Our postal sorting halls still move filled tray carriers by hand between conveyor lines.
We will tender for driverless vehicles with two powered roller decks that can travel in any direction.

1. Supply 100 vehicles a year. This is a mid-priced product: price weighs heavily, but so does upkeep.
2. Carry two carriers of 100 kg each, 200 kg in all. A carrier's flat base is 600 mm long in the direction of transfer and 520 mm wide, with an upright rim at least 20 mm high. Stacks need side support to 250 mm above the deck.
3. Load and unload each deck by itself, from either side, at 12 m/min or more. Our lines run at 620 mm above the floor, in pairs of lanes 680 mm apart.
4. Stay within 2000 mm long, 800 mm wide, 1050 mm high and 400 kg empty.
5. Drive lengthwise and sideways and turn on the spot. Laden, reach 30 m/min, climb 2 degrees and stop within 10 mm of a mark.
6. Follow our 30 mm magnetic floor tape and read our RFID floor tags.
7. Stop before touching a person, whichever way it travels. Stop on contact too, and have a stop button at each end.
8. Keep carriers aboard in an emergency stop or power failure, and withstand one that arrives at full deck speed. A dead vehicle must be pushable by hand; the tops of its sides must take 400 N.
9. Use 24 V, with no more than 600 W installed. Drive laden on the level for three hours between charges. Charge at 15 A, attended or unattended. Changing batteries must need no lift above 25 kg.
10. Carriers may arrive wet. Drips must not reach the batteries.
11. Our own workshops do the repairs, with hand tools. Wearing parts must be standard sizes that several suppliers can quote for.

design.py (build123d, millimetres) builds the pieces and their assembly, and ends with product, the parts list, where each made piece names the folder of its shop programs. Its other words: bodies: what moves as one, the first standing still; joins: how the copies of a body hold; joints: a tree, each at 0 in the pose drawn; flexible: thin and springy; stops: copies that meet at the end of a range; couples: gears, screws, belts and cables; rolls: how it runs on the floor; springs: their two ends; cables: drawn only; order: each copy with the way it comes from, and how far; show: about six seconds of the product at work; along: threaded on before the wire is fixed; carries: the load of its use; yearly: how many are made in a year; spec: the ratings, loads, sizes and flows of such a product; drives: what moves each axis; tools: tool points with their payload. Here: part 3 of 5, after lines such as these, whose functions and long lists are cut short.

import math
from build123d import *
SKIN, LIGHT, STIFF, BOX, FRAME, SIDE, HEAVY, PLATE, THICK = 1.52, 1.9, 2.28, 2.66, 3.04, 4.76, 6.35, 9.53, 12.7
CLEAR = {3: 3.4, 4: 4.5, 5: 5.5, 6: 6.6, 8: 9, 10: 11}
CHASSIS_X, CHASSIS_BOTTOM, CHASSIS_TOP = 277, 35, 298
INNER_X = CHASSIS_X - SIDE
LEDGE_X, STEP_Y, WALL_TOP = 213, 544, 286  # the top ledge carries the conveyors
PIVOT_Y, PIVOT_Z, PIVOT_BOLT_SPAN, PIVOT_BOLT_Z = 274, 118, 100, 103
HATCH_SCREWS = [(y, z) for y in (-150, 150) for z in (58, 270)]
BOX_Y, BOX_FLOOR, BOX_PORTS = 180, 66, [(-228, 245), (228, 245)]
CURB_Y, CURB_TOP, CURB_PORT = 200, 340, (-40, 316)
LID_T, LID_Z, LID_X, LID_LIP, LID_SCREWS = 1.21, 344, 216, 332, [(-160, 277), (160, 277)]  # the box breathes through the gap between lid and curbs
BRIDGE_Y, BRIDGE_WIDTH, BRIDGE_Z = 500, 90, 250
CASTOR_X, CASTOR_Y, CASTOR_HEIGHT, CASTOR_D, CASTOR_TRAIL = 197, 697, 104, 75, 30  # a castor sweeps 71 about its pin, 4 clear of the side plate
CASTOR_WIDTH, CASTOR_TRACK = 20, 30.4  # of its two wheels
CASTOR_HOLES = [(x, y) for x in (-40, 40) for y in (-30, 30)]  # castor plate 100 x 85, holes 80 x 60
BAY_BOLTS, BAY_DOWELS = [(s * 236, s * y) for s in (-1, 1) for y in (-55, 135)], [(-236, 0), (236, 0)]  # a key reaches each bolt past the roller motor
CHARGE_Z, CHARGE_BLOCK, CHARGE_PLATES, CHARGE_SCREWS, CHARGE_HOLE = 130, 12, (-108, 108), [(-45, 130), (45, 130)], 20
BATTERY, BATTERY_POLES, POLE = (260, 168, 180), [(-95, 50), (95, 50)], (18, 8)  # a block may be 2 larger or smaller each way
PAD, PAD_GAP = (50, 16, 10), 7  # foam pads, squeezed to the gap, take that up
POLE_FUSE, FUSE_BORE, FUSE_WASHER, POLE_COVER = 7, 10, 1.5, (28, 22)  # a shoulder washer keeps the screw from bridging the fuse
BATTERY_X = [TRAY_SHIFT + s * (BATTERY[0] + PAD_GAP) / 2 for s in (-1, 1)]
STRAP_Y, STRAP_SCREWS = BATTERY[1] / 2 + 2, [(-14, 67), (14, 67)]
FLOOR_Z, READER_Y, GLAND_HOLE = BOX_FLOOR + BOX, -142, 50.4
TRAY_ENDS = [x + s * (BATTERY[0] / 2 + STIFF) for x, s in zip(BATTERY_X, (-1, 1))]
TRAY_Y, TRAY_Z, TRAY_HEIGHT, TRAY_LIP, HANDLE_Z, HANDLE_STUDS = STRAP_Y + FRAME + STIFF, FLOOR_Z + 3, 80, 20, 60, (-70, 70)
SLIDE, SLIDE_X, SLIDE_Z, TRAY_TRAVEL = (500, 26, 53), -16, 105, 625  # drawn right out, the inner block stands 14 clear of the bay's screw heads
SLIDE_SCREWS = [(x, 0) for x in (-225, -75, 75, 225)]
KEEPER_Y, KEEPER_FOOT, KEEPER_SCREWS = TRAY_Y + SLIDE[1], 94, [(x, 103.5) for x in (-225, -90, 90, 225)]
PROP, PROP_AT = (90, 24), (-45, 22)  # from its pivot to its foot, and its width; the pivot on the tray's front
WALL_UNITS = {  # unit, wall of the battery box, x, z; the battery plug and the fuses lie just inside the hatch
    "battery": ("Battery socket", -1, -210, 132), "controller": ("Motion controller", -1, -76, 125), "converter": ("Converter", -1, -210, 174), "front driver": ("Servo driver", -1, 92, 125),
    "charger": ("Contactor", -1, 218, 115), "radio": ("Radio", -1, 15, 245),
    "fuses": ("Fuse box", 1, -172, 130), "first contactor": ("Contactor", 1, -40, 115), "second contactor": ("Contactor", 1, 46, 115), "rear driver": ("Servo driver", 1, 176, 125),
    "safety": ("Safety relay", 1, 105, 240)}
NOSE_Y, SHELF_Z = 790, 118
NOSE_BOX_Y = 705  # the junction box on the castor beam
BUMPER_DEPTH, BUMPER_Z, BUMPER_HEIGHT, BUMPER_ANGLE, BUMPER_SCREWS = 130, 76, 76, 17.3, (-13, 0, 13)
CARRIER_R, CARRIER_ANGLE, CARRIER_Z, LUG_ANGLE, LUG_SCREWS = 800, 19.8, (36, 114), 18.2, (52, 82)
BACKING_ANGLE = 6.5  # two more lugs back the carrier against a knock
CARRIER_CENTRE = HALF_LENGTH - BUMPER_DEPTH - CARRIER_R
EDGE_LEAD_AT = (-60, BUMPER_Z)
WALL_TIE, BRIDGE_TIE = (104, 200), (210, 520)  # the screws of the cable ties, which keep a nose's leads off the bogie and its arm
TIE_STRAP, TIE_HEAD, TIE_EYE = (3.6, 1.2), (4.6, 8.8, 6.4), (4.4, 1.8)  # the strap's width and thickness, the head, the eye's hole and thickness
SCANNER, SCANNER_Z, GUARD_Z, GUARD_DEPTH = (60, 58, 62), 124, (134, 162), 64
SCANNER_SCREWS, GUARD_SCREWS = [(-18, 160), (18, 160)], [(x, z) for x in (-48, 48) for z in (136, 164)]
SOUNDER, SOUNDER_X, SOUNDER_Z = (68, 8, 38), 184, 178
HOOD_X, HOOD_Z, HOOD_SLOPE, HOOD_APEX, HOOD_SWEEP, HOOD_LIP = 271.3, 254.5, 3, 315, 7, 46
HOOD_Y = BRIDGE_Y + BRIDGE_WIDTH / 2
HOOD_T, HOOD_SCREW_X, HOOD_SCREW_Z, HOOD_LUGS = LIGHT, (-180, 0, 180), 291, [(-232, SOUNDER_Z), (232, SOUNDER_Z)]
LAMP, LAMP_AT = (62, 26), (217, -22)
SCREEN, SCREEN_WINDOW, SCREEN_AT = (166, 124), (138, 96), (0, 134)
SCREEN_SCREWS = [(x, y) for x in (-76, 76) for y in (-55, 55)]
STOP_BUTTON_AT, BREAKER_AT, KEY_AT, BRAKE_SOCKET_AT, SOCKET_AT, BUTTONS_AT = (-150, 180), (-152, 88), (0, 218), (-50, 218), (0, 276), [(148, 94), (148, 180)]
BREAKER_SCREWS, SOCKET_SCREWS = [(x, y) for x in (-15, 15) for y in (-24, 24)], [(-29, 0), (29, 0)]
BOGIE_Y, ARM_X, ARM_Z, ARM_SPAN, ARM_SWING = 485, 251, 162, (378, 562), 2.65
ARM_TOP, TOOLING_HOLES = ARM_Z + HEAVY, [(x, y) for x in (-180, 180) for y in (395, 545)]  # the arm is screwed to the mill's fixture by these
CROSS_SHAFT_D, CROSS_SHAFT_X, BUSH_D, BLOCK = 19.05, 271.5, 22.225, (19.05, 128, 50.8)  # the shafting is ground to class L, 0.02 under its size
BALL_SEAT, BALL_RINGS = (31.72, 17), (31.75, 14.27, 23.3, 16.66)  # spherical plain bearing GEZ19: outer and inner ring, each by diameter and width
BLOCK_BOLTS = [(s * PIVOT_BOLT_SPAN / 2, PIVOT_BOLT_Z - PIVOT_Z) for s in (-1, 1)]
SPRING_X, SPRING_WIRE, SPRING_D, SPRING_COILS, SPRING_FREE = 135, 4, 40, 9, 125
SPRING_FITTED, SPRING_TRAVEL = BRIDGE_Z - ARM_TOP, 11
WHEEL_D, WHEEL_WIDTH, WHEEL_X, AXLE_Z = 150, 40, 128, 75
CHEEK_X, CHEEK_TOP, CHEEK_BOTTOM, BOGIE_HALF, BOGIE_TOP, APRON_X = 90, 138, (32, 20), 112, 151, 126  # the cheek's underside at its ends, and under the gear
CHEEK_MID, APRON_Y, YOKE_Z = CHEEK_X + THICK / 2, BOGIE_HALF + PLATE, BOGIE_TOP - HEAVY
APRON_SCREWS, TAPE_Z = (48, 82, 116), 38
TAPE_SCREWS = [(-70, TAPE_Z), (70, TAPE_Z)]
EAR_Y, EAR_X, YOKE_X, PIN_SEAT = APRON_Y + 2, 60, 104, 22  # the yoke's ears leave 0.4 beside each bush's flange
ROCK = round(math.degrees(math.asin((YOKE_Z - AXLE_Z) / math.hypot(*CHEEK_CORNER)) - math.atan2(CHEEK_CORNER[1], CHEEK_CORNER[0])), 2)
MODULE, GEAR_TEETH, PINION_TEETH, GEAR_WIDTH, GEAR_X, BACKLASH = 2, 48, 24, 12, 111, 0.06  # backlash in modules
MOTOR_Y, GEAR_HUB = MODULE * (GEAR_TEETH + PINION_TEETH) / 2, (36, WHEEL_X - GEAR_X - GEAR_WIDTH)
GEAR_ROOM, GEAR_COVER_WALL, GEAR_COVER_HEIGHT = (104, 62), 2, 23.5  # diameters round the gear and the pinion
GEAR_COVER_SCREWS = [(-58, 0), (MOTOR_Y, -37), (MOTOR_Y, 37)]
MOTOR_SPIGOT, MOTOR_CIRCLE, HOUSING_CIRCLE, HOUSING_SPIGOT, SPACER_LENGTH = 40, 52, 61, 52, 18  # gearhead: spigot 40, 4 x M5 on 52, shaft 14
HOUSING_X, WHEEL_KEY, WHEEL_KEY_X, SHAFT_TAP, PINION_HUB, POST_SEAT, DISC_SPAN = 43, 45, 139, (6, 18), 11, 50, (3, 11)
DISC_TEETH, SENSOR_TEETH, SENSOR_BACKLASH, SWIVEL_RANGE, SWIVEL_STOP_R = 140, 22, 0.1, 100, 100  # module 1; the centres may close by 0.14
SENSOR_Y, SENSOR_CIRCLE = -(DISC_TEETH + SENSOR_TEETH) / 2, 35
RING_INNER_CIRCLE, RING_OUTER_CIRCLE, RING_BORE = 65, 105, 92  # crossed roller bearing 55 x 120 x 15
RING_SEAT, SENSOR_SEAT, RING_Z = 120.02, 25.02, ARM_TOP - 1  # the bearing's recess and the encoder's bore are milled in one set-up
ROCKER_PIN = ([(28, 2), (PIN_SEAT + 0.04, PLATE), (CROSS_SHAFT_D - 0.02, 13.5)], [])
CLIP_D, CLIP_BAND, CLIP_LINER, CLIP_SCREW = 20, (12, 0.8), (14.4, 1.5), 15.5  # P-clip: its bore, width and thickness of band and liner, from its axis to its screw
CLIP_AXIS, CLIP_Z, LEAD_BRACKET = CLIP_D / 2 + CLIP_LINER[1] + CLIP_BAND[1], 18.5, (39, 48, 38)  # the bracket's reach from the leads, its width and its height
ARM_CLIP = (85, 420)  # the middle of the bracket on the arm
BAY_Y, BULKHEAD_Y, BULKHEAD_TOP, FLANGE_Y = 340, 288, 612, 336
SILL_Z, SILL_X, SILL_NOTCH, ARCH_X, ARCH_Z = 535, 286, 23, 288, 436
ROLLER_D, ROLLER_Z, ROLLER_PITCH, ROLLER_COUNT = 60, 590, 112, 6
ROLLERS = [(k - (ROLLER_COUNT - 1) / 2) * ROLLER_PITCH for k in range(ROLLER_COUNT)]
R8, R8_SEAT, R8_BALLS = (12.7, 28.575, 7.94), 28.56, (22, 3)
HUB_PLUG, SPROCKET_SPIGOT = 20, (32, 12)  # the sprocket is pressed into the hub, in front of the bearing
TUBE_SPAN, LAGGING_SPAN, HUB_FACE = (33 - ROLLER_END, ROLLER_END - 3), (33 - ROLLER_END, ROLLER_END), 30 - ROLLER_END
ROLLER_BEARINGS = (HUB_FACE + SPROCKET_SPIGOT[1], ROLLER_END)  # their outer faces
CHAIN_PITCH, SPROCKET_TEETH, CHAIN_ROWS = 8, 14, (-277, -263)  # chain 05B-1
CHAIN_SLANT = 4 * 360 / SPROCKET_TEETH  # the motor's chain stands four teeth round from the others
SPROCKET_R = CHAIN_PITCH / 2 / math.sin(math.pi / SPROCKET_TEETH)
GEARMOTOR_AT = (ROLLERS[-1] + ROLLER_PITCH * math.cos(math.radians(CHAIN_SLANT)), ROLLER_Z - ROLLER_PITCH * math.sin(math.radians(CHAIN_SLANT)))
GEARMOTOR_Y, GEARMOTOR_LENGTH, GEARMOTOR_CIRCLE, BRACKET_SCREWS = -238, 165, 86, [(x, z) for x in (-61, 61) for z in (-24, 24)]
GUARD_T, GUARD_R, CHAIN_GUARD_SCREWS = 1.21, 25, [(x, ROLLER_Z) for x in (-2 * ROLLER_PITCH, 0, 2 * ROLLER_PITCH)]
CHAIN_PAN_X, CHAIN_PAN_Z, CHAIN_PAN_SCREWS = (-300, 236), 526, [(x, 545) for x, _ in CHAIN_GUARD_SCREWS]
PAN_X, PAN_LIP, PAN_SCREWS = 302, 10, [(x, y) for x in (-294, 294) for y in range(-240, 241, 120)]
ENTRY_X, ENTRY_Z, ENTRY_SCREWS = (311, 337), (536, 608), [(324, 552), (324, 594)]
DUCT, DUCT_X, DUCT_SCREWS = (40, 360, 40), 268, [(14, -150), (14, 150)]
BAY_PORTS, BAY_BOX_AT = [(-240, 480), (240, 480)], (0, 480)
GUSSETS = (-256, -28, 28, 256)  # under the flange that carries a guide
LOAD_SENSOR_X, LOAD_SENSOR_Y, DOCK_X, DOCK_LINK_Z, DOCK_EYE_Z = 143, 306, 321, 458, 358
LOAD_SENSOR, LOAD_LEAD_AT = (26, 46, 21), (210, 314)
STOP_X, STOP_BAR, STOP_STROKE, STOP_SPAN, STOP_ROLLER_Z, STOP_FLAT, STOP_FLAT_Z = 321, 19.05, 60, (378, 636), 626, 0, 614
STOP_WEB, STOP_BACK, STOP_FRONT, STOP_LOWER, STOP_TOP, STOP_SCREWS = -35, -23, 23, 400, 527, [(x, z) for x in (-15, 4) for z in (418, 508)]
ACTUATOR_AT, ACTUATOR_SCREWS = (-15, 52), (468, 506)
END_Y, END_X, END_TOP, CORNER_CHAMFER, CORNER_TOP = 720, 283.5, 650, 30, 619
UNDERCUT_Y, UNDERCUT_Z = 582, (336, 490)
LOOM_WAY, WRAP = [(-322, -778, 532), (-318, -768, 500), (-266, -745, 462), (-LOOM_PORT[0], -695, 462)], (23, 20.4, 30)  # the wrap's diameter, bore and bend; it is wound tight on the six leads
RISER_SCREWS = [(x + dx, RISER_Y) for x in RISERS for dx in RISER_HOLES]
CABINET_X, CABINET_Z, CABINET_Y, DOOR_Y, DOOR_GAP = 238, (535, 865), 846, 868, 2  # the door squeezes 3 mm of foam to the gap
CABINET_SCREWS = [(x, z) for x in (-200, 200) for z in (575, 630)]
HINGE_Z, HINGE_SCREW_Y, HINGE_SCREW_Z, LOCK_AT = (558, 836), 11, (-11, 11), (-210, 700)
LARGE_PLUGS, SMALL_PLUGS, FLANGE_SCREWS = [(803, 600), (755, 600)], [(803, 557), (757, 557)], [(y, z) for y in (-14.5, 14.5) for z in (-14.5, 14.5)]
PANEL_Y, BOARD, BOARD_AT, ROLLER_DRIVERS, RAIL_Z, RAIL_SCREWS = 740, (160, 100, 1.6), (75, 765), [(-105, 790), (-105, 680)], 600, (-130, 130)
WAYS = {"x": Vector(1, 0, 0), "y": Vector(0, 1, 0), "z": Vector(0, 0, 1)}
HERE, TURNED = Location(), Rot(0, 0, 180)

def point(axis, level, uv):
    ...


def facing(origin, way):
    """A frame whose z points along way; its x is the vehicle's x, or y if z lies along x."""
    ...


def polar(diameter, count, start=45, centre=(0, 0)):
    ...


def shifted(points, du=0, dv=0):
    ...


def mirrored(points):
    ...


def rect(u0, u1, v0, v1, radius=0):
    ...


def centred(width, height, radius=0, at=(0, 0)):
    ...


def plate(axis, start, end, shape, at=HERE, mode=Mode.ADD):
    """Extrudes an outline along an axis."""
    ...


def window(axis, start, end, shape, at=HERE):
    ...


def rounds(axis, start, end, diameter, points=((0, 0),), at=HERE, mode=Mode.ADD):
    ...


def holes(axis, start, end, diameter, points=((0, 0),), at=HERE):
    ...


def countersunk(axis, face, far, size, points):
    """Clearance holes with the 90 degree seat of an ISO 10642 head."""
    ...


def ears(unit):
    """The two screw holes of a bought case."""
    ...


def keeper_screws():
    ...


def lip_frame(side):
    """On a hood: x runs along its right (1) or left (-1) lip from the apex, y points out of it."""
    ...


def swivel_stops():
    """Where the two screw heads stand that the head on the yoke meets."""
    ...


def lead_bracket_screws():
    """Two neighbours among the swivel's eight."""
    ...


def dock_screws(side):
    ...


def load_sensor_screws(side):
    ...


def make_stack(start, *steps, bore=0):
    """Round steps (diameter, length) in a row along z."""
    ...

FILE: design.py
def make_chain():
    links, wrapped = round(ROLLER_PITCH / CHAIN_PITCH), SPROCKET_TEETH // 2 + 1
    pins = [(k * CHAIN_PITCH, s * SPROCKET_R) for k in range(1, links) for s in (-1, 1)]
    pins += polar(2 * SPROCKET_R, SPROCKET_TEETH, 90)[:wrapped] + polar(2 * SPROCKET_R, SPROCKET_TEETH, -90, (ROLLER_PITCH, 0))[:wrapped]
    with BuildPart() as part:  # round two sprockets, at the origin and one roller pitch along x
        for start in (-3.9, 1.5):
            with BuildSketch(Plane.XY.offset(start)):
                with Locations((ROLLER_PITCH / 2, 0)):
                    SlotCenterToCenter(ROLLER_PITCH, 2 * SPROCKET_R + 7.1)
                    SlotCenterToCenter(ROLLER_PITCH, 2 * SPROCKET_R - 7.1, mode=Mode.SUBTRACT)
            extrude(amount=2.4)
        rounds("z", -1.5, 1.5, 5, pins)
    return part.part


def make_actuator():
    x, y = ACTUATOR_AT
    with BuildPart() as part:
        plate("z", STOP_SPAN[0] + 12, 520, rect(STOP_WEB + SIDE, x + 13, y - 14, y + 30, 5))
        holes("z", STOP_SPAN[0], STOP_SPAN[0] + 92, 12.1, [ACTUATOR_AT])
        holes("x", STOP_WEB, STOP_WEB + SIDE + 6, 4, [(y, z) for z in ACTUATOR_SCREWS])
    return part.part


def make_actuator_rod():
    with BuildPart() as part:
        rounds("z", 0, 92, 12)
        holes("z", 0, 14, 6)
    return part.part


def make_sensor(width, height, depth, spacing):
    """A small optical case with two M3 screw holes on its y axis."""
    with BuildPart() as part:
        plate("z", 0, depth, centred(width, height, 2))
        holes("z", 0, depth, CLEAR[3], [(0, -spacing / 2), (0, spacing / 2)])
    return part.part


def make_hinge_leaf(way):
    """The hinge's pin lies on z; the cabinet's leaf (way -1) has the outer knuckles, the door's the middle one."""
    with BuildPart() as part:
        plate("x", -5, 0, rect(0, way * 19, -20, 20))
        holes("z", -20, 20, 10.2)
        for low, high in ((-20, -10), (10, 20)) if way < 0 else ((-9.8, 9.8),):
            rounds("z", low, high, 9.8)
            plate("z", low, high, rect(-4.5, 0, way * 2, way * 7))
        if way < 0:
            rounds("z", -20, 20, 4)
        else:
            holes("z", -20, 20, 4.1)
        countersunk("x", 0, -5, 4, [(way * HINGE_SCREW_Y, z) for z in HINGE_SCREW_Z])
    return part.part


def make_door_seal():
    (low, high), width = CABINET_Z, 10
    with BuildPart() as part:  # at its free thickness
        plate("y", CABINET_Y, CABINET_Y + 1.5 * DOOR_GAP, rect(-CABINET_X, CABINET_X, low, high))
        window("y", CABINET_Y, DOOR_Y, rect(width - CABINET_X, CABINET_X - width, low + width, high - width))
    return part.part


def make_lock_plug():
    with BuildPart() as part:
        rounds("z", CABINET_Y - SKIN - 0.2 - DOOR_Y, 5, 12)
        window("z", -3, 5, centred(8, 1.6))
        holes("z", -30, -15, 4)
    return part.part

def make_lock_cam():
    with BuildPart() as part:
        plate("z", -2, 0, rect(-22, 8, -8, 8, 5))
        for side in (-1, 1):  # ramps that draw the door on to its seal
            window("x", -22, -8, [(side * 3, 0), (side * 8, 0), (side * 8, -1.5)])
        holes("z", -2, 0, CLEAR[4])
    return part.part


def make_large_socket():
    with BuildPart() as part:
        add(make_stack(-12, (28, 12), (28, 16)))
        plate("z", 0, 3, centred(37, 37, 3))
        holes("z", 0, 3, CLEAR[3], FLANGE_SCREWS)
    return part.part


def make_plug(size, length):
    with BuildPart() as part:
        add(make_stack(6, (size + 5, 14), (size + 1, length - 26), (0.6 * size, 12)))
        holes("z", 6, 16.5, size)
    return part.part


def make_loom_wrap():
    diameter, bore, bend = WRAP
    with BuildLine() as way:
        FilletPolyline(*LOOM_WAY[:-1], Vector(LOOM_WAY[-2]) * 0.6 + Vector(LOOM_WAY[-1]) * 0.4, radius=bend)
    path = way.wire()
    with BuildPart() as part:
        sweep(Plane(path @ 0, z_dir=path % 0) * Face(Wire.make_circle(diameter / 2), [Wire.make_circle(bore / 2)]), path)
        for k in range(1, 11):  # its turns, as rings
            window("z", -0.6, 0.6, Face(Wire.make_circle(diameter / 2 + 1), [Wire.make_circle(diameter / 2 - 0.5)]), Plane(path @ (k / 11), z_dir=path % (k / 11)).location)
    return part.part


def make_cable_duct():
    width, length, height = DUCT
    with BuildPart() as part:
        plate("z", 0, height, centred(width, length))
        window("z", 1.5, height - 1.5, centred(width - 3, length))
        for y in range(-160, 161, 20):
            window("z", 10, height - 4, centred(width, 6, 0, (0, y)))
        holes("z", 0, 1.5, CLEAR[4], mirrored(DUCT_SCREWS))
        holes("z", 1.5, height, 8.5, mirrored(DUCT_SCREWS))
    return part.part


def make_din_rail():
    half = [(12.5, 1), (12.5, 7.5), (17.5, 7.5), (17.5, 6.5), (13.5, 6.5), (13.5, 0)]
    with BuildPart() as part:  # EN 60715, 35 x 7.5
        plate("x", -150, 150, half + mirrored(half))
        holes("z", 0, 1, CLEAR[4], [(x, 0) for x in RAIL_SCREWS])
    return part.part


def make_rail_unit(width, half_height, depth):
    half = [(16, 6.5), (17.5, 6.5), (17.5, 7.5)][::-1] + [(16, 4), (half_height, 4), (half_height, 0.6 * depth), (0.6 * half_height, 0.6 * depth), (0.6 * half_height, depth)]
    with BuildPart() as part:
        plate("x", -width / 2, width / 2, half + mirrored(half))
    return part.part


# ---------------------------------------------------------------- where everything goes, in the order of assembly

PLACES, BODIES, JOINS, JOINTS, COUPLES, STOPS, DRIVES, SPRINGS, SCREWS, WHEELS = {}, {"chassis": []}, [], [], [], [], [], [], {}, []
ENDS = {"front": TURNED, "rear": HERE}
BAYS = {"front": Pos(0, -BAY_Y), "rear": Pos(0, BAY_Y)}
UP, DOWN, RIGHT, LEFT, OUT, IN = (0, 0, 1), (0, 0, -1), (1, 0, 0), (-1, 0, 0), (0, 1, 0), (0, -1, 0)
HOOD_FRAME = Pos(0, HOOD_Y, HOOD_Z) * Rot(-HOOD_SLOPE, 0, 0)
TIES = {  # by end, seat and side: the bundle's diameter, and the place of each lead in it
    ("front", "bridge", -1): (17, {"to the main switch": (4, 0), "from the main switch": (-4, 0)}),
    ("front", "bridge", 1): (17, {"charging socket": (0, -4), "trunk": (0, 4.5), "release feed": (6.3, 1), "release": (-6.3, 1)}),
    ("front", "wall", -1): (11, dict(zip(("left lamp", "stop button", "touchscreen"), polar(5.8, 3, 0)))),
    ("front", "wall", 1): (17, dict(zip(("release feed", "release", "right lamp", "start button", "reset button", "key", "pilot"), polar(13, 8, 0))) | {"charging socket": (0, 0)}),
    ("rear", "bridge", -1): (11, {"trunk": (-1.8, -0.5), "left aerial": (2.9, 2.5), "right aerial": (3.8, -0.7)}),
    ("rear", "wall", -1): (11, dict(zip(("left lamp", "stop button", "right aerial"), polar(5.8, 3, 0)))),
    ("rear", "wall", 1): (7, {"right lamp": (0, 1.5), "right aerial": (0, -2)})}
NOSE_BOX, BAY_BOX = Pos(0, NOSE_BOX_Y, CASTOR_HEIGHT + SIDE), Plane((BAY_BOX_AT[0], BULKHEAD_Y, BAY_BOX_AT[1]), RIGHT, IN).location


def spot(at, *p):
    return [round(v, 4) for v in (at * Pos(*p)).position]


def aim(at, way):
    return [round(v, 6) for v in (at * Pos(*way)).position - at.position]


def copy(piece, at, body="chassis"):
    """Places one more copy of a piece, and gives its name."""
    PLACES.setdefault(piece, []).append(at)
    BODIES.setdefault(body, []).append(name := f"{piece}-{len(PLACES[piece])}")
    return name


def put(names, at=HERE, way=UP, travel=400):
    return {"put": [names] if isinstance(names, str) else list(names), "from": aim(at, way), "travel": travel}


def put_along(names, at, *moves):
    return {"put": [names] if isinstance(names, str) else list(names), "path": [aim(at, move) for move in moves]}


def aside(name, steps):
    """Steps that are done on the bench; the first piece lies there."""
    steps[0] = {"put": steps[0]["put"]} if "put" in steps[0] else steps[0]
    return {"group": name, "steps": steps}


def screws(kind, size, length, at, axis, level, way, points, body="chassis", moves=()):
    """Screws whose heads bear at level and look along way (1 or -1) of the axis; moves is their way out, where it isn't plain."""
    piece = f"{kind} screw M{size}x{length}"
    SCREWS[piece] = (f"{kind} screw", size, length)
    names = [copy(piece, at * facing(point(axis, level, p), WAYS[axis] * way), body) for p in points]
    return put_along(names, at, *moves) if moves else put(names, at, WAYS[axis] * way, length + 15)


def join(how, first, *others):
    JOINS.extend([first, other, how] for other in others)


def hinge(name, on, at, origin, axis, **more):
    """A hinge that moves the body of the same name."""
    JOINTS.append({"name": name, "type": "hinge", "on": on, "moves": name, "at": spot(at, *origin), "axis": aim(at, axis), **more})


def fit_unit(name, at, moves=(), lift=()):
    """moves: the way out of its screws; the unit makes lift first."""
    unit = copy(name, at)
    return [put_along(unit, at, *lift, *moves) if moves else put(unit, at, UP, 60), screws("Button", 4, 6, at, "z", 2, 1, ears(name), moves=moves)]


def fit_through(piece, nut, at, body="chassis", panel=SKIN):
    """A barrel that goes through a panel from the front, and its nut."""
    return [put(copy(piece, at, body), at, UP, 60), put(copy(nut, at * Pos(0, 0, -panel) * Rot(180, 0, 0), body), at, DOWN, 60)]


def clinch(piece, size, at, axis, level, way, points, body="chassis"):
    """Nuts pressed into a sheet, whose bodies stand at level and look along way."""
    nuts = [copy(f"Clinch nut M{size}", at * facing(point(axis, level, p), WAYS[axis] * way), body) for p in points]
    join("press", piece, *nuts)
    return put(nuts, at, WAYS[axis] * way, 20)


def grommet_in(piece, name, at):
    """A grommet, snapped into a hole."""
    join("snap", piece, grommet := copy(name, at, next(body for body, copies in BODIES.items() if piece in copies)))
    return put(grommet, at, UP, 15)


def wall_frame(wall, x, z):
    """On the inside of a wall of the battery box, y upward."""
    return Plane((x, wall * (BOX_Y - BOX), z), (wall, 0, 0), (0, -wall, 0)).location


def weld_chassis():
    sides, members, tabs, steps, dowels = [copy("Hatch side plate", HERE), copy("Charging side plate", HERE)], [copy("Battery box", HERE)], [], [], []
    nuts = [[copy("Weld nut", bay * facing((x, y, CHASSIS_TOP - SIDE), DOWN)) for bay in BAYS.values() for x, y in BAY_BOLTS if x * s > 0] for s in (-1, 1)]
    for y, z in HATCH_SCREWS:
        over = (y < 0) != (z > PIVOT_Z)  # its long sides point away from the opening
        tabs.append(copy("Hatch tab", Pos(FRAME * over - INNER_X, y, z) * Rot(180 * (y < 0), 180 * over, 0)))
    join("weld", sides[0], *tabs)
    for at in ENDS.values():
        bridge, beam, wall, shelf = copy("Bridge", at), copy("Castor beam", at * Pos(0, CASTOR_Y, CASTOR_HEIGHT)), copy("Nose wall", at), copy("Shelf", at)
        lugs = [copy("Bumper lug", carrier_frame(at, s * angle) * Pos(0, CARRIER_R - FRAME - 0.11)) for s in (-1, 1) for angle in (LUG_ANGLE, BACKING_ANGLE)]
        castor_nuts = [copy("Castor nut", at * Pos(*p, CASTOR_HEIGHT + SIDE)) for x in (-CASTOR_X, CASTOR_X) for p in shifted(CASTOR_HOLES, x, CASTOR_Y)]
        join("weld", beam, *castor_nuts)
        join("weld", shelf, wall, *sides, *lugs)
        steps += [put([bridge, beam, wall], HERE, RIGHT, 600), put(castor_nuts), put(shelf, at, OUT), put(lugs, at, DOWN)]
        members += [bridge, beam, wall]
    for side, its_nuts, (x, y) in zip(sides, nuts, BAY_DOWELS):
        dowels += [copy("Dowel", bay * Pos(x, y, CHASSIS_TOP - 11)) for bay in BAYS.values()]
        join("weld", side, *members, *its_nuts)
        join("press", side, *dowels[-2:])
    sill, curbs = copy("Box sill", HERE), [copy("Port curb", Pos(-LEDGE_X, 0)), copy("Plain curb", Pos(LEDGE_X - FRAME, 0))]
    join("weld", members[0], sill)
    for side, its_curb in zip(sides, curbs):
        join("weld", side, its_curb)
    return [aside("battery box", [put(members[0]), put(sill, HERE, DOWN)]), {"put": sides[:1]}, put(nuts[0], HERE, DOWN), put(tabs, HERE, RIGHT), put(curbs[0], HERE, RIGHT),
            put("@battery box", HERE, RIGHT, 600), *steps, aside("charging side", [put(sides[1]), put(nuts[1], HERE, DOWN), put(curbs[1], HERE, LEFT)]), put("@charging side", HERE, RIGHT), put(dowels)]


def tie_seat(end, seat, side):
    """Under a tie's screw; x points to the bundle."""
    if seat == "wall":
        return ENDS[end] * Plane((side * WALL_TIE[0], NOSE_Y - FRAME, WALL_TIE[1]), DOWN, IN).location
    return ENDS[end] * Plane((side * BRIDGE_TIE[0], BRIDGE_TIE[1], BRIDGE_Z), (side, 0, 0), DOWN).location


def fit_ties():
    """They are screwed to the bare chassis, and closed when the leads are laid."""
    steps = []
    for where, (bundle, _) in TIES.items():
        at = tie_seat(*where)
        steps += [put(copy(f"Cable tie {bundle}", at), at, UP, 20), screws("Button", 4, 6, at, "z", TIE_EYE[1], 1, [(0, 0)])]
    return steps


def carrier_frame(at, angle=0):
    return at * Pos(0, CARRIER_CENTRE) * Rot(0, 0, angle)


def build_cheek(end, side, at):
    """One cheek of a bogie, with its wheel, gears and motor."""
    rocker, wheel, pinion = f"{end} rocker", f"{end} {side} wheel", f"{end} {side} motor"

    def axle(x, y=0):
        return at * facing((x, y, AXLE_Z), RIGHT)

    def bearing(x):
        outer, inner = copy("Wheel bearing outer ring", axle(x), rocker), copy("Wheel bearing inner ring", axle(x), wheel)
        return put([outer, inner], at, RIGHT, 140)

    first = HOUSING_X + 4
    cheek, housing = copy("Bogie cheek", at * Pos(CHEEK_X, 0, AXLE_Z), rocker), copy("Bearing housing", axle(HOUSING_X), rocker)
    mesh = Rot(0, 0, 180 / PINION_TEETH)
    case, shaft = copy("Wheel motor", axle(CHEEK_X, MOTOR_Y), rocker), copy("Wheel motor shaft", axle(CHEEK_X, MOTOR_Y) * mesh, pinion)
    small, large = copy("Motor pinion", axle(GEAR_X - PINION_HUB, MOTOR_Y) * mesh, pinion), copy("Wheel gear", axle(GEAR_X), wheel)
    centre, tread = copy("Wheel centre", axle(WHEEL_X), wheel), copy("Wheel tread", axle(WHEEL_X), wheel)
    steps = [put(housing), bearing(first),
             put([copy("Outer spacer", axle(first + 14), rocker), copy("Inner spacer", axle(first + 14), wheel)], at, RIGHT, 140), bearing(first + 14 + SPACER_LENGTH),
             put(copy("Wheel shaft", axle(first - 3), wheel), at, LEFT, 140), put(cheek, at, RIGHT, 140),
             screws("Cap", 5, 25, at, "x", CHEEK_X + THICK, 1, polar(HOUSING_CIRCLE, 4, centre=(0, AXLE_Z)), rocker),
             put([case, shaft], at, LEFT, 200), screws("Cap", 5, 20, at, "x", CHEEK_X + THICK, 1, polar(MOTOR_CIRCLE, 4, centre=(MOTOR_Y, AXLE_Z)), rocker),
             put(small, at, RIGHT, 80), screws("Set", 4, 6, axle(GEAR_X - PINION_HUB, MOTOR_Y) * mesh, "x", 15, 1, [(0, 7)], pinion),
             put(copy("Inner spacer", axle(GEAR_X - SPACER_LENGTH), wheel), at, RIGHT, 100), put(copy("Wheel key", axle(WHEEL_KEY_X) * Pos(6.5, 0, 0), wheel), at, OUT, 12),
             put(large, at, RIGHT, 80), put(copy("Gear cover", axle(CHEEK_X + THICK), rocker), at, RIGHT, 80),
             screws("Countersunk", 4, 35, axle(CHEEK_X + THICK), "z", GEAR_COVER_HEIGHT, 1, GEAR_COVER_SCREWS, rocker),
             put([centre, tread], at, RIGHT, 80), put(copy("Wheel washer", axle(WHEEL_X + WHEEL_WIDTH), wheel), at, RIGHT, 20),
             put(copy("Lock washer", axle(WHEEL_X + WHEEL_WIDTH + 3), wheel), at, RIGHT, 20), screws("Cap", 6, 20, at, "x", WHEEL_X + WHEEL_WIDTH + 4.8, 1, [(0, AXLE_Z)], wheel)]
    hinge(wheel, rocker, at, (WHEEL_X + WHEEL_WIDTH / 2, 0, AXLE_Z), RIGHT)
    hinge(pinion, rocker, at, (GEAR_X, MOTOR_Y, AXLE_Z), RIGHT)
    COUPLES.append({"follows": pinion, "drive": wheel, "ratio": -GEAR_TEETH / PINION_TEETH, "between": [small, large]})
    # 80 W at 3000 rpm is 0.255 N m, and 0.7 for a few seconds; 20:1 and 2:1 at 87% give 8.9 and 24 N m at 75 rpm, which is 35 m/min.
    DRIVES.append({"joint": wheel, "by": [case, shaft], "rated": 8.9, "peak": 24, "speed": 450, "brake": True})
    WHEELS.append([wheel, tread])
    return aside(wheel, steps)


def stop_screws(at, level, way, points, body):
    """Cap screws in lock nuts, whose heads end the swivel's travel."""
    nuts = [copy("Lock nut M8", at * facing((*p, level - way * HEAVY), (0, 0, -way)), body) for p in points]
    return [screws("Cap", 8, 16, at, "z", level, way, points, body), put(nuts, at, (0, 0, -way), 30)]


def build_clip(name, at, clip, body):
    """A lead bracket, and the P-clip that is closed round the leads on it; clip is its place on the bracket."""
    seat, legs = at * clip, 2 * CLIP_BAND[1] + 0.2
    return aside(name, [put(copy("Lead bracket", at, body)), put([copy("P-clip band", seat, body), copy("P-clip liner", seat, body)], seat, UP, 30),
                        *[put(copy(piece, seat * Pos(CLIP_SCREW, 0, z) * Rot(0, 0, 90), body), seat, RIGHT, 30) for piece, z in (("Washer M5", legs), ("Lock nut M5", legs + 1))],
                        screws("Button", 5, 16, seat, "z", -FRAME, -1, [(CLIP_SCREW, 0)], body)])


def build_bogie(end, on, sides):
    """The yoke, and the frame of aprons and cheeks that rocks in it. Gives the steps, and the head that meets the swivel's stops."""
    bogie, rocker = f"{end} bogie", f"{end} rocker"
    bench, yoke = [build_cheek(end, side, frame) for side, frame in sides.items()], copy("Bogie yoke", on, bogie)
    truck = [put(yoke), *stop_screws(on, BOGIE_TOP, 1, [(0, SWIVEL_STOP_R)], bogie)]
    for side, frame in sides.items():
        bush, apron = copy("Flanged bush", frame * facing((0, EAR_Y, AXLE_Z), IN), bogie), copy("Bogie apron", frame * Pos(0, BOGIE_HALF), rocker)
        pin = copy("Rocker pin", frame * facing((0, BOGIE_HALF - ROCKER_PIN[0][0][1], AXLE_Z), OUT), rocker)
        join("press", yoke, bush)
        join("press", apron, pin)
        bench.append(aside(f"{end} {side} apron", [put(apron), put(pin, frame, IN, 40), put(copy("Tape sensor", frame * Pos(0, APRON_Y), rocker), frame, OUT, 60),
                                                   screws("Cap", 4, 25, frame, "y", APRON_Y + 17, 1, TAPE_SCREWS, rocker)]))
        truck += [put_along(bush, frame, (0, -20, 0), (0, 0, -100)), put_along(f"@{end} {side} apron", frame, (0, -25, 0), (0, 0, -200))]
    for (side, frame), cheek, limit in zip(sides.items(), [c for c in BODIES[rocker] if c.startswith("Bogie cheek")], (-ROCK, ROCK)):
        truck += [put(f"@{end} {side} wheel", frame, DOWN, 200), *[screws("Cap", 6, 20, frame, "y", s * APRON_Y, s, [(CHEEK_MID, z) for z in APRON_SCREWS], rocker) for s in (-1, 1)]]
        STOPS.append({"joint": rocker, "at": limit, "between": [cheek, yoke]})
    return bench + [aside(bogie, truck)], truck[1]["put"][0]


def build_drive(end, at):
    """A bogie on its swing arm, and their way into the chassis. All their screws go in with threadlocker."""
    arm, bogie, sensor, on = f"{end} arm", f"{end} bogie", f"{end} angle sensor", at * Pos(0, BOGIE_Y)
    sides = {"left": on, "right": on * TURNED} if end == "rear" else {"right": on, "left": on * TURNED}
    steps, dog = build_bogie(end, on, sides)
    plate_, centre = copy("Swing arm", at, arm), on * Pos(0, SENSOR_Y, ARM_TOP)
    wheel = centre * Pos(0, 0, BOGIE_TOP + 1 - ARM_TOP) * Rot(0, 0, 90 + 180 / SENSOR_TEETH)
    small, disc = copy("Sensor pinion", wheel, sensor), copy("Swivel post", on * Pos(0, 0, BOGIE_TOP - DISC_SPAN[0]), bogie)
    bushes = [copy("Flanged bush", at * facing((s * ARM_X, PIVOT_Y, PIVOT_Z), (s, 0, 0)), arm) for s in (-1, 1)]
    join("press", plate_, *bushes)
    steps.append(aside(sensor, [put([copy("Angle sensor", centre, arm), copy("Angle sensor shaft", wheel, sensor)]), put(small, on, DOWN, 30), screws("Set", 3, 5, wheel, "x", 7.5, 1, [(0, 10)], sensor)]))
    posts, seats = [copy("Spring post", at * Pos(s * SPRING_X, BRIDGE_Y, ARM_TOP), arm) for s in (-1, 1)], [(s * SPRING_X, BRIDGE_Y) for s in (-1, 1)]
    heads, nuts = stop_screws(at, ARM_Z, -1, swivel_stops(), arm)
    join("press", disc, liner := copy("Swivel bush", on * Pos(0, 0, BOGIE_TOP - DISC_SPAN[0]), bogie))
    way = aim(at, OUT)[1]
    under, over = on * Pos(0, 0, YOKE_Z) * Rot(180, 0, 0), Pos(ARM_CLIP[0], way * ARM_CLIP[1], ARM_TOP)  # the leads of both bogies go to the glands on the +x side
    steps += [build_clip(f"{bogie} clip", under, facing((CLIP_AXIS, 0, CLIP_Z), LEFT), bogie),
              build_clip(f"{arm} clip", over, Plane((CLIP_AXIS, -way * CLIP_SCREW, CLIP_Z + CLIP_SCREW), DOWN, LEFT).location, arm)]
    steps.append(aside(arm, [
        put(plate_), put(bushes[0], at, LEFT, 30), put(bushes[1], at, RIGHT, 30), put(posts), screws("Countersunk", 6, 16, at, "z", ARM_Z, -1, seats, arm), heads, nuts,
        put(f"@{sensor}"), screws("Countersunk", 3, 10, centre, "z", -HEAVY, -1, polar(SENSOR_CIRCLE, 3, -90), arm),
        put([copy("Swivel bearing outer ring", on * Pos(0, 0, RING_Z), arm), copy("Swivel bearing inner ring", on * Pos(0, 0, RING_Z), bogie)]),
        screws("Cap", 5, 16, on, "z", RING_Z + 9.6, 1, polar(RING_OUTER_CIRCLE, 8, 22.5), arm), put(disc, on, DOWN, 100), put(liner, on, UP, 60), put(f"@{bogie}", on, DOWN, 200),
        screws("Cap", 5, 35, on, "z", YOKE_Z, -1, polar(RING_INNER_CIRCLE, 8, -22.5)[2:], bogie, moves=[(0, 0, -200)]),
        put(f"@{bogie} clip", on, DOWN, 200), screws("Cap", 5, 35, under, "z", FRAME, 1, lead_bracket_screws(), bogie, moves=[(0, 0, 200)]),
        put(f"@{arm} clip", on, UP, 60), screws("Button", 5, 8, over, "z", FRAME, 1, lead_bracket_screws(), arm)]))
    springs = [copy("Spring", at * Pos(x, y, ARM_TOP)) for x, y in seats]
    SPRINGS.extend({"copy": spring, "from": [arm, spot(at, x, y, ARM_TOP)], "to": ["chassis", spot(at, x, y, BRIDGE_Z)]} for spring, (x, y) in zip(springs, seats))
    steps[-1]["steps"].append(put(springs))
    retainers = []
    for s, turn in ((-1, TURNED), (1, HERE)):
        pivot = at * Pos(0, PIVOT_Y, PIVOT_Z) * turn
        block, ball = copy("Pivot block", pivot * Pos(INNER_X - BLOCK[0] / 2, 0)), copy("Pivot bearing", pivot * facing((INNER_X - BALL_SEAT[1], 0, 0), RIGHT))
        join("press", block, ball)
        steps += [aside(f"{end} block {s}", [put(block), put(ball, pivot, RIGHT, 30)]), put_along(f"@{end} block {s}", pivot, (-10, 0, 0), (0, 0, -200)),
                  screws("Countersunk", 6, 20, pivot, "x", CHASSIS_X, 1, BLOCK_BOLTS)]  # from outside, so that they clamp the side plate to the block
        retainers += [put(copy("Shaft washer", pivot * facing((CROSS_SHAFT_X, 0, 0), RIGHT)), pivot, RIGHT, 20), screws("Button", 8, 16, pivot, "x", CROSS_SHAFT_X + 2, 1, [(0, 0)])]
    droop = put([copy("Droop screw", at * Pos(x, y, BRIDGE_Z - SPRING_TRAVEL), arm) for x, y in seats], at, UP, 60)  # they hold the arm against its springs while the shaft goes in
    steps += [put(f"@{arm}", at, DOWN, 300), droop, put(copy("Cross shaft", at * facing((0, PIVOT_Y, PIVOT_Z), RIGHT)), HERE, RIGHT, 600), *retainers]
    # Arm and rocker follow bumps and dips in the floor, so their ranges reach below a flat one.
    hinge(arm, "chassis", at, (0, PIVOT_Y, PIVOT_Z), RIGHT, range=[-ARM_SWING, ARM_SWING])
    # The controller steers the bogie by the difference of its two wheels, so the swivel stands without a drive
    hinge(bogie, arm, on, (0, 0, ARM_TOP), UP, range=[-SWIVEL_RANGE, SWIVEL_RANGE])
    hinge(f"{end} rocker", bogie, on, (0, 0, AXLE_Z), OUT, range=[-ROCK, ROCK])
    hinge(sensor, arm, centre, (0, 0, 0), UP)
    bridge = f"Bridge-{list(ENDS).index(end) + 1}"
    STOPS.extend([{"joint": arm, "at": ARM_SWING, "between": [posts[0], bridge]}, {"joint": arm, "at": -ARM_SWING, "between": [droop["put"][0], bridge]},
                  {"joint": bogie, "at": SWIVEL_RANGE, "between": [dog, heads["put"][0]]}, {"joint": bogie, "at": -SWIVEL_RANGE, "between": [dog, heads["put"][1]]}])
    COUPLES.append({"follows": sensor, "drive": bogie, "ratio": -DISC_TEETH / SENSOR_TEETH, "between": [small, disc]})

    for side, x in zip(sides, (CASTOR_X, -CASTOR_X)):
        fork, roll, seat = f"{end} {side} castor", f"{end} {side} castor wheel", Pos(*spot(at, x, CASTOR_Y, CASTOR_HEIGHT))
        axle = (0, CASTOR_TRAIL, CASTOR_D / 2 - CASTOR_HEIGHT)
        tyres = [copy("Castor wheel", seat * facing(axle, RIGHT) * Pos(0, 0, s * CASTOR_TRACK / 2), roll) for s in (-1, 1)]  # the two turn as one
        steps += [put([copy("Castor plate", seat), copy("Castor fork", seat, fork), *tyres], HERE, DOWN, 200), screws("Button", 8, 16, seat, "z", -3, -1, CASTOR_HOLES)]
        hinge(fork, "chassis", seat, (0, 0, 0), UP)
        hinge(roll, fork, seat, axle, RIGHT)
        WHEELS.append([roll, *tyres])
    return steps


def pole_frame(block, k):
    """On the lid of a battery, at its minus (0) or plus (1) pole; x is the way of the lead."""
    x, y = BATTERY_POLES[k]
    return Pos(BATTERY_X[block] + x, y, TRAY_Z + STIFF + BATTERY[2]) * Rot(0, 0, -90 if block == k else 180 * block)


def build_batteries(floor):
    """The tray with its slides and their keepers, which go into the box as one.

    To change the blocks: take off the hatch, pull the plug, free the slides' locks, turn the prop down and draw the tray right out. Both blocks then lift straight up.
    """
    tray, wall = copy("Battery tray", Pos(0, 0, TRAY_Z)), facing((TRAY_ENDS[0], 0, TRAY_Z + HANDLE_Z), LEFT)
    grips, pivot = [(u, 0) for u in HANDLE_STUDS], facing((TRAY_ENDS[0], PROP_AT[0], TRAY_Z + PROP_AT[1]), LEFT)
    studs = [copy("Tray stud", at * Pos(0, 0, -STIFF)) for at in [wall * Pos(*p) for p in grips] + [pivot]]
    blocks, between = [copy("Battery", Pos(x, 0, floor)) for x in BATTERY_X], [copy("Battery pad", facing((BATTERY_X[0] + BATTERY[0] / 2, 0, floor + z), RIGHT)) for z in (40, 140)]
    join("press", tray, *studs)
    join("glue", blocks[0], *between)
    bench, steps = [], [put(tray), put(studs, HERE, RIGHT, 20), put(copy("Tray handle", wall), wall, UP, 30), put([copy("Lock nut M5", wall * Pos(*p, 2)) for p in grips], wall, UP, 30),
                        *[put(copy(piece, pivot * Pos(0, 0, z)), pivot, UP, 30) for piece, z in (("Tray prop", 0), ("Wave washer", FRAME), ("Lock nut M5", FRAME + 0.5))]]
    for (end, turn), s in zip(ENDS.items(), (-1, 1)):
        rail, seat = Pos(SLIDE_X, s * TRAY_Y, SLIDE_Z) * Rot(90 - 90 * s, 0, 0), Pos(SLIDE_X, 0, FLOOR_Z) * turn
        bench.append(aside(f"{end} keeper", [put(keeper := copy("Tray keeper", seat)), clinch(keeper, 6, seat, "z", FRAME, 1, KEEPER_SCREWS)]))
        steps += [put([copy("Slide inner rail", rail), copy("Slide outer rail", rail)], rail, OUT, 60), screws("Button", 5, 8, rail, "y", -STIFF, -1, SLIDE_SCREWS),
                  put(f"@{end} keeper", rail, OUT, 60), screws("Button", 5, 8, rail, "y", SLIDE[1] + FRAME, 1, SLIDE_SCREWS)]
    steps += [put(blocks[0]), put(between, HERE, RIGHT, 30), put(blocks[1])]
    for block, at in ((block, Pos(x, 0, floor) * turn) for block, x in zip(blocks, BATTERY_X) for turn in (HERE, TURNED)):
        strap, pad = copy("Battery strap", at), copy("Battery pad", at * Pos(0, STRAP_Y - 4 - PAD[1] / 2, BATTERY[2]))
        join("glue", block, pad)
        steps += [put(pad, HERE, UP, 30), put(strap), screws("Button", 5, 6, at, "y", TRAY_Y, 1, STRAP_SCREWS)]
    steps += [put(copy("Pole fuse", pole_frame(1, 1) * Pos(0, 0, POLE[1])), HERE, UP, 30), put(copy("Fuse washer", pole_frame(1, 1) * Pos(0, 0, POLE[1] + POLE_FUSE)), HERE, UP, 30),
              screws("Button", 6, 16, pole_frame(1, 1), "z", POLE[1] + POLE_FUSE + FUSE_WASHER, 1, [(0, 0)])]
    for n, block in enumerate(blocks):
        join("press", block, *(covers := [copy("Pole cover", pole_frame(n, k)) for k in (0, 1)]))
        steps.append(put(covers, HERE, UP, 40))
    return bench + [aside("batteries", steps)]


def fit_electrics():
    bushes = [copy("Cable bush", facing((INNER_X, y, CHARGE_Z), LEFT)) for y in CHARGE_PLATES]
    join("press", "Charging side plate-1", *bushes)
    steps, floor, face = [put(bushes, HERE, LEFT, 20)], TRAY_Z + STIFF, CHASSIS_X + CHARGE_BLOCK
    for name, wall, x, z in WALL_UNITS.values():
        steps += fit_unit(name, wall_frame(wall, x, z), [(0, 0, 100), (-wall * x / 2, 0, 0), (0, 300, 0)], lift=[(0, 0, 1), (0, 25, 0)])
        if name == "Battery socket":
            steps[-2]["put"].append(copy("Battery plug", wall_frame(wall, x, z)))
    steps += fit_unit("Marker reader", facing((0, READER_Y, BOX_FLOOR), DOWN))
    for at in ENDS.values():
        for x, z in BOX_PORTS:
            steps += [put_along(copy(piece, at * facing((x, y, z), (0, s, 0))), at, (0, 70 * s, 0), (-x / 2, 0, 0), (0, 0, 300)) for piece, y, s in (("Loom gland", BOX_Y, 1), ("Gland nut", BOX_Y - BOX, -1))]
    steps += [grommet_in("Port curb-1", "Curb grommet", facing((-LEDGE_X, *CURB_PORT), LEFT)), *build_batteries(floor), put("@batteries", HERE, LEFT, 600),
              screws("Button", 6, 12, HERE, "z", BOX_FLOOR, -1, keeper_screws()), put(copy("Box lid", HERE)), *[screws("Button", 4, 6, at, "y", BOX_Y + LID_T, 1, LID_SCREWS) for at in ENDS.values()],
              put(copy("Battery hatch", Pos(-CHASSIS_X, 0, 0)), HERE, LEFT, 60), screws("Countersunk", 4, 8, HERE, "x", -CHASSIS_X, -1, HATCH_SCREWS),
              put(copy("Charging block", Pos(CHASSIS_X, 0, CHARGE_Z)), HERE, RIGHT, 60), put([copy("Washer M5", facing((face, *p), RIGHT)) for p in CHARGE_SCREWS], HERE, RIGHT, 20),
              screws("Button", 5, 20, HERE, "x", face + 1, 1, CHARGE_SCREWS), put([copy("Charging plate", Pos(face, y, CHARGE_Z)) for y in CHARGE_PLATES], HERE, RIGHT, 60),
              screws("Countersunk", 4, 12, HERE, "x", face + FRAME, 1, [(y + s * 28, CHARGE_Z) for y in CHARGE_PLATES for s in (-1, 1)])]
    return steps


def fit_nose(end, at):
    steps, wall = fit_unit("Junction box", at * NOSE_BOX), f"Nose wall-{list(ENDS).index(end) + 1}"
    steps += [grommet_in(wall, "Lead grommet", at * facing((EDGE_LEAD_AT[0], NOSE_Y, EDGE_LEAD_AT[1]), OUT)),
              put([copy("Sounder" if end == "front" else "Aerial", at * Pos(s * SOUNDER_X, NOSE_Y, SOUNDER_Z)) for s in (-1, 1)], at, OUT, 80),
              screws("Button", 4, 8, at, "y", NOSE_Y - FRAME, -1, [(s * SOUNDER_X + x, SOUNDER_Z) for s in (-1, 1) for x in (-24, 24)])]
    back, guards = copy("Scanner plate", at * Pos(0, NOSE_Y)), [copy("Scanner guard", at * Pos(0, NOSE_Y + FRAME, z)) for z in GUARD_Z]
    join("weld", back, *guards)
    steps += [aside(f"{end} scanner", [put(back), put(guards, at, OUT), put(copy("Scanner", at * Pos(0, NOSE_Y + FRAME))), screws("Button", 4, 8, at, "y", NOSE_Y, -1, SCANNER_SCREWS)]),
              put(f"@{end} scanner", at, OUT, 100), screws("Button", 5, 8, at, "y", NOSE_Y + FRAME, 1, GUARD_SCREWS)]
    curve = carrier_frame(at)
    steps += [aside(f"{end} bumper", [put(copy("Bumper carrier", curve)), put(copy("Safety edge", curve * Pos(0, 0, BUMPER_Z)), at, OUT, 80),
                                      *[screws("Button", 5, 12, carrier_frame(at, a), "y", CARRIER_R - FRAME - 0.02, -1, [(0, BUMPER_Z)]) for a in BUMPER_SCREWS]]),
              put(f"@{end} bumper", at, OUT, 120), *[screws("Button", 4, 8, carrier_frame(at, s * LUG_ANGLE), "y", CARRIER_R, 1, [(0, z) for z in LUG_SCREWS]) for s in (-1, 1)]]
    return steps

def fit_hood(end, at):
    """It slides in level under the finished bay. Drawn 200 out again on the slack of its leads, it bares the junction box and the terminals of its switches."""
    under = at * HOOD_FRAME
    top = under * Pos(0, 0, HOOD_T)
    cover, lugs = copy("Control hood" if end == "front" else "Rear hood", under), [copy("Hood lug", at * Pos(x, 0)) for x, _ in HOOD_LUGS]
    join("weld", cover, *lugs)
    wired = [put(cover), put(lugs, at, DOWN, 80)]
    for s in (-1, 1):
        wired += fit_through("Lamp", "Lamp nut", under * lip_frame(s) * facing((s * LAMP_AT[0], 0, LAMP_AT[1]), OUT), panel=HOOD_T)
    stop = top * Pos(*STOP_BUTTON_AT)
    wired += fit_through("Stop button body", "Stop button contacts", stop, panel=HOOD_T)
    wired[-2]["put"].append(copy("Stop button head", stop))
    if end == "front":
        screen, breaker = top * Pos(*SCREEN_AT), under * Pos(*BREAKER_AT)
        wired += [put([copy("Touchscreen", screen), copy("Touchscreen glass", screen)], top), screws("Button", 3, 6, screen, "z", -HOOD_T, -1, SCREEN_SCREWS),
                  put(copy("Breaker", breaker), top, DOWN, 60), screws("Button", 3, 6, breaker, "z", HOOD_T, 1, BREAKER_SCREWS)]
        for piece, nut, where in (("Start button", "Button nut", BUTTONS_AT[0]), ("Reset button", "Button nut", BUTTONS_AT[1]), ("Key switch", "Button nut", KEY_AT), ("Brake socket", "Small socket nut", BRAKE_SOCKET_AT)):
            wired += fit_through(piece, nut, top * Pos(*where), panel=HOOD_T)
        inlet = top * Pos(*SOCKET_AT)
        wired += [clinch(cover, 3, inlet, "z", -HOOD_T, -1, SOCKET_SCREWS), put(copy("Charging socket", inlet), top, UP, 60), screws("Button", 3, 6, inlet, "z", 2, 1, SOCKET_SCREWS)]
    return [aside(f"{end} hood", wired), put(f"@{end} hood", at, OUT, 400), screws("Button", 4, 6, at, "y", HOOD_Y + HOOD_T, 1, [(x, HOOD_SCREW_Z) for x in HOOD_SCREW_X]),
            screws("Button", 4, 8, at, "y", NOSE_Y + FRAME, 1, HOOD_LUGS)]


def build_roller(name, at):
    """at: z runs along the roller, toward the rear."""
    tube, lagging = copy("Roller tube", at, name), copy("Roller lagging", at, name)
    drive, idler = copy("Drive hub", at * Pos(0, 0, TUBE_SPAN[0] + HUB_PLUG) * Rot(180, 0, 0), name), copy("Idler hub", at * Pos(0, 0, TUBE_SPAN[1] - 10), name)
    sprocket, seats = copy("Double sprocket", at, name), [at * facing((0, 0, z), (0, 0, math.copysign(1, z))) for z in ROLLER_BEARINGS]
    join("weld", tube, drive, idler)
    join("glue", tube, lagging)
    join("press", drive, sprocket)
    steps = [put(tube), put(drive, at, DOWN, 60), put(idler, at, UP, 60), put(lagging, at, UP, 600)]
    for hub, seat in zip((drive, idler), seats):
        join("press", hub, outer := copy("Roller bearing outer ring", seat * Pos(0, 0, -R8[2]), name))
        steps.append(put([outer, copy("Roller bearing inner ring", seat * Pos(0, 0, -R8[2]))], seat, UP, 40))
    steps += [put(sprocket, at, DOWN, 60), put(copy("Roller axle", at), at, UP, 600), put(copy("Axle sleeve", seats[0]), at, DOWN, 60), put(copy("Axle spacer", seats[1] * Pos(0, 0, 0.5)), at, UP, 60)]
    hinge(name, "chassis", at, (0, 0, 0), UP)
    return aside(name, steps), sprocket


def build_stop(name, at):
    on = at * Pos(STOP_X, 0)
    bracket, case, rod = copy("Stop bracket", on), copy("Stop actuator", on), copy("Stop actuator rod", on * Pos(*ACTUATOR_AT, STOP_SPAN[0]), name)
    bushes = [copy("Flanged bush", on * facing((0, 0, z), way)) for z, way in ((STOP_LOWER, DOWN), (STOP_TOP, UP))]
    join("press", bracket, *bushes)
    unit = aside(name, [put(bracket), clinch(bracket, 6, on, "y", STOP_BACK + SIDE, 1, STOP_SCREWS), put(bushes[0], on, DOWN, 30), put(bushes[1], on, UP, 30),
                        put([case, rod], on, RIGHT, 60), screws("Button", 4, 10, on, "x", STOP_WEB, -1, [(ACTUATOR_AT[1], z) for z in ACTUATOR_SCREWS])])
    pin = aside(f"{name} pin", [put(copy("Stop pin", on, name)), put(copy("Stop roller", on * facing((0, STOP_FLAT, STOP_ROLLER_Z), OUT), name), on, OUT, 30)])
    JOINTS.append({"name": name, "type": "slide", "on": "chassis", "moves": name, "at": spot(on, 0, 0, SILL_Z), "axis": list(DOWN), "range": [0, STOP_STROKE]})
    # The actuator has no brake: its screw locks itself, and its end switches end the stroke
    DRIVES.append({"joint": name, "by": [case, rod], "rated": 70, "peak": 100, "speed": 60, "brake": True})
    return [unit, pin], [put_along(f"@{name}", on, (0, 0, -10), (-130, 0, 0), (0, 0, 300)), screws("Button", 6, 16, on, "y", STOP_BACK - SIDE, -1, STOP_SCREWS, moves=[(0, -20, 0), (-130, 0, 0), (0, 0, 300)]),
                         put(f"@{name} pin"), put(copy("Stop arm", on * Pos(0, 0, STOP_SPAN[0]), name), on, RIGHT, 80), screws("Cap", 6, 16, on, "z", STOP_SPAN[0] - SIDE, -1, [(0, 0), ACTUATOR_AT], name)]


def build_bay(end, at):
    outward, motor = ENDS[end], f"{end} roller motor"
    walls = [copy("Drive bulkhead", at * TURNED), copy("Sensor bulkhead", at)]
    rails = [copy(piece, at * turn) for piece in ("Base rail", "Sill rail") for turn in (HERE, TURNED)]
    horns = [copy("Horn", outward * Pos(x, 0)) for x in (-END_X - FRAME, END_X)]
    portal, tie = copy("Portal", outward), copy("Tie bar", outward * Pos(0, UNDERCUT_Y - SKIN))
    for wall in walls:
        join("weld", wall, *rails)
    for horn in horns:
        join("weld", horn, walls[end == "rear"], portal, tie)
    bench, steps = [], [put(walls[0]), put(rails, at, OUT, 600), put(walls[1], at, OUT)]
    for wall, turn, base, sill in zip(walls[::-1], (HERE, TURNED), rails[:2], rails[2:]):
        gussets, upright = [copy("Gusset", at * turn * Pos(x, 0)) for x in GUSSETS], copy("Stop upright", at * turn * Pos(STOP_X, 0))
        join("weld", wall, *gussets)
        join("weld", upright, base, sill)
        steps += [put(gussets, at * turn, OUT, 80), put(upright, at * turn, LEFT, 150)]
    steps += [put(horns, outward, OUT), put(tie, outward, DOWN), put(portal, outward, OUT), clinch(portal, 6, outward, "y", END_Y - SKIN - FRAME, -1, CABINET_SCREWS)]
    for wall, turn in zip(walls, (TURNED, HERE)):
        steps += [clinch(wall, 6, at * turn, "y", BULKHEAD_Y + FRAME, 1, ENTRY_SCREWS + mirrored(ENTRY_SCREWS)), clinch(wall, 6, at * turn, "z", BULKHEAD_TOP - FRAME, -1, RISER_SCREWS),
                  *[grommet_in(wall, "Bay grommet", at * turn * facing((x, BULKHEAD_Y + FRAME, z), OUT)) for x, z in BAY_PORTS[turn is TURNED:]]]
    seat = at * Pos(GEARMOTOR_AT[0], 0, GEARMOTOR_AT[1])
    steps += [clinch(walls[0], 6, seat, "y", -BULKHEAD_Y - FRAME, -1, BRACKET_SCREWS), put(copy("Cable duct", at * Pos(-DUCT_X, 0, CHASSIS_TOP + FRAME)), at, RIGHT, 150),
              screws("Button", 4, 6, at, "z", CHASSIS_TOP + FRAME + 1.5, 1, shifted(mirrored(DUCT_SCREWS), -DUCT_X), moves=[(0, 0, 400)])]

    face = seat * facing((0, GEARMOTOR_Y, 0), IN)
    case, shaft, first = copy("Roller motor", face), copy("Roller motor shaft", face, motor), copy("Motor sprocket", face, motor)
    bench.append(aside(motor, [put(copy("Motor bracket", seat * Pos(0, -BULKHEAD_Y))), put([case, shaft], at, OUT, 100),
                               screws("Cap", 5, 12, seat, "y", GEARMOTOR_Y - FRAME, -1, polar(GEARMOTOR_CIRCLE, 4)), put(first, at, IN, 80),
                               screws("Set", 4, 5, face, "x", 14.5, 1, [(0, GEARMOTOR_Y - CHAIN_ROWS[1] - 10)], motor)]))
    steps += [put_along(f"@{motor}", at, (0, 20, 0), (-100, 0, 0), (0, 0, 300)), screws("Button", 6, 12, seat, "y", FRAME - BULKHEAD_Y, 1, BRACKET_SCREWS, moves=[(0, 240, 0), (-100, 0, 0), (0, 0, 300)])]
    hinge(motor, "chassis", face, (0, 0, 0), DOWN)
    # 40 W at 3000 rpm is 0.13 N m; 40:1 at 70% gives 3.6 N m at 75 rpm, which is 119 N at 14 m/min on the rollers; the driver's 5 A gives 8 N m.
    # Its spring brake of 0.3 N m holds 12 N m, which is 400 N on the rollers: a sideways emergency stop at 1.5 m/s2 asks 150 N, so the load stays where it is.
    DRIVES.append({"joint": motor, "by": [case, shaft], "rated": 3.6, "peak": 8, "speed": 450, "brake": True})
    for side, turn in (("left", HERE), ("right", TURNED)):
        groups, fitting = build_stop(f"{end} {side} stop", at * turn)
        bench, steps = bench + groups, steps + fitting
    steps += fit_unit("Junction box", at * BAY_BOX)
    for s in (-1, 1):
        outer = BULKHEAD_Y + FRAME
        steps += [put([copy("Docking link", at * facing((s * DOCK_X, outer, DOCK_LINK_Z), OUT)), copy("Docking eye", at * facing((s * DOCK_X, outer, DOCK_EYE_Z), OUT))], at, OUT, 60),
                  screws("Cap", 3, 45, at, "y", outer + 41, 1, dock_screws(s)[:2]), screws("Cap", 3, 25, at, "y", outer + 21, 1, dock_screws(s)[2:]),
                  put(copy("Load sensor", at * Pos(s * LOAD_SENSOR_X, LOAD_SENSOR_Y, BULKHEAD_TOP) * Rot(0, 0, 90))), screws("Cap", 3, 25, at, "z", BULKHEAD_TOP + LOAD_SENSOR[2], 1, load_sensor_screws(s)),
                  grommet_in(walls[1], "Lead grommet", at * Pos(s * LOAD_LEAD_AT[0], LOAD_LEAD_AT[1], BULKHEAD_TOP))]
    for turn in (HERE, TURNED):
        steps += [put([copy("Entry block", at * turn * Pos(s * ENTRY_SCREWS[0][0], BULKHEAD_Y)) for s in (-1, 1)], at * turn, IN, 30),
                  screws("Countersunk", 6, 16, at * turn, "y", BULKHEAD_Y - HEAVY, -1, ENTRY_SCREWS + mirrored(ENTRY_SCREWS))]
    bench.append(aside(f"{end} chain pan", [put(trough := copy("Chain pan", at)), clinch(trough, 4, at, "y", GUARD_T - BULKHEAD_Y, 1, CHAIN_PAN_SCREWS)]))
    steps += [put(f"@{end} chain pan"), screws("Button", 4, 8, at, "y", -BULKHEAD_Y - FRAME, -1, CHAIN_PAN_SCREWS, moves=[(0, -15, 0), (0, 0, -400)]),
              put(copy("Pan", at * Pos(0, 0, SILL_Z))), screws("Button", 4, 6, at, "z", SILL_Z + SKIN, 1, PAN_SCREWS)]

    names, sprockets = [f"{end} roller {k + 1}" for k in range(ROLLER_COUNT)], []
    for name, x in zip(names, ROLLERS):
        group, sprocket = build_roller(name, at * facing((x, 0, ROLLER_Z), OUT))
        bench.append(group)
        sprockets.append(sprocket)
        steps.append(put(f"@{name}"))
    steps += [screws("Button", 8, 16, at * turn, "y", BULKHEAD_Y + FRAME, 1, [(x, ROLLER_Z) for x in ROLLERS]) for turn in (HERE, TURNED)]
    chains = [copy("Chain", at * facing((ROLLERS[-1], CHAIN_ROWS[1], ROLLER_Z), OUT) * Rot(0, 0, CHAIN_SLANT))]
    COUPLES.append({"follows": names[-1], "drive": motor, "between": [sprockets[-1], first], "belt": chains[0]})
    for k in reversed(range(ROLLER_COUNT - 1)):
        chains.append(copy("Chain", at * facing((ROLLERS[k], CHAIN_ROWS[k % 2], ROLLER_Z), OUT)))
        COUPLES.append({"follows": names[k], "drive": names[k + 1], "between": sprockets[k:k + 2], "belt": chains[-1]})
    steps += [{"put": [chain], "in_place": "wound"} for chain in chains]
    bench.append(aside(f"{end} chain guard", [put(guard := copy("Chain guard", at)), clinch(guard, 4, at, "y", GUARD_T - BULKHEAD_Y, 1, CHAIN_GUARD_SCREWS)]))
    steps += [put(f"@{end} chain guard"), screws("Button", 4, 8, at, "y", -BULKHEAD_Y - FRAME, -1, CHAIN_GUARD_SCREWS, moves=[(0, -15, 0), (0, 0, -400)])]
    return bench + [aside(f"{end} bay", steps), put(f"@{end} bay"), screws("Cap", 10, 16, at, "z", CHASSIS_TOP + FRAME, 1, BAY_BOLTS, moves=[(0, 0, 400)])]
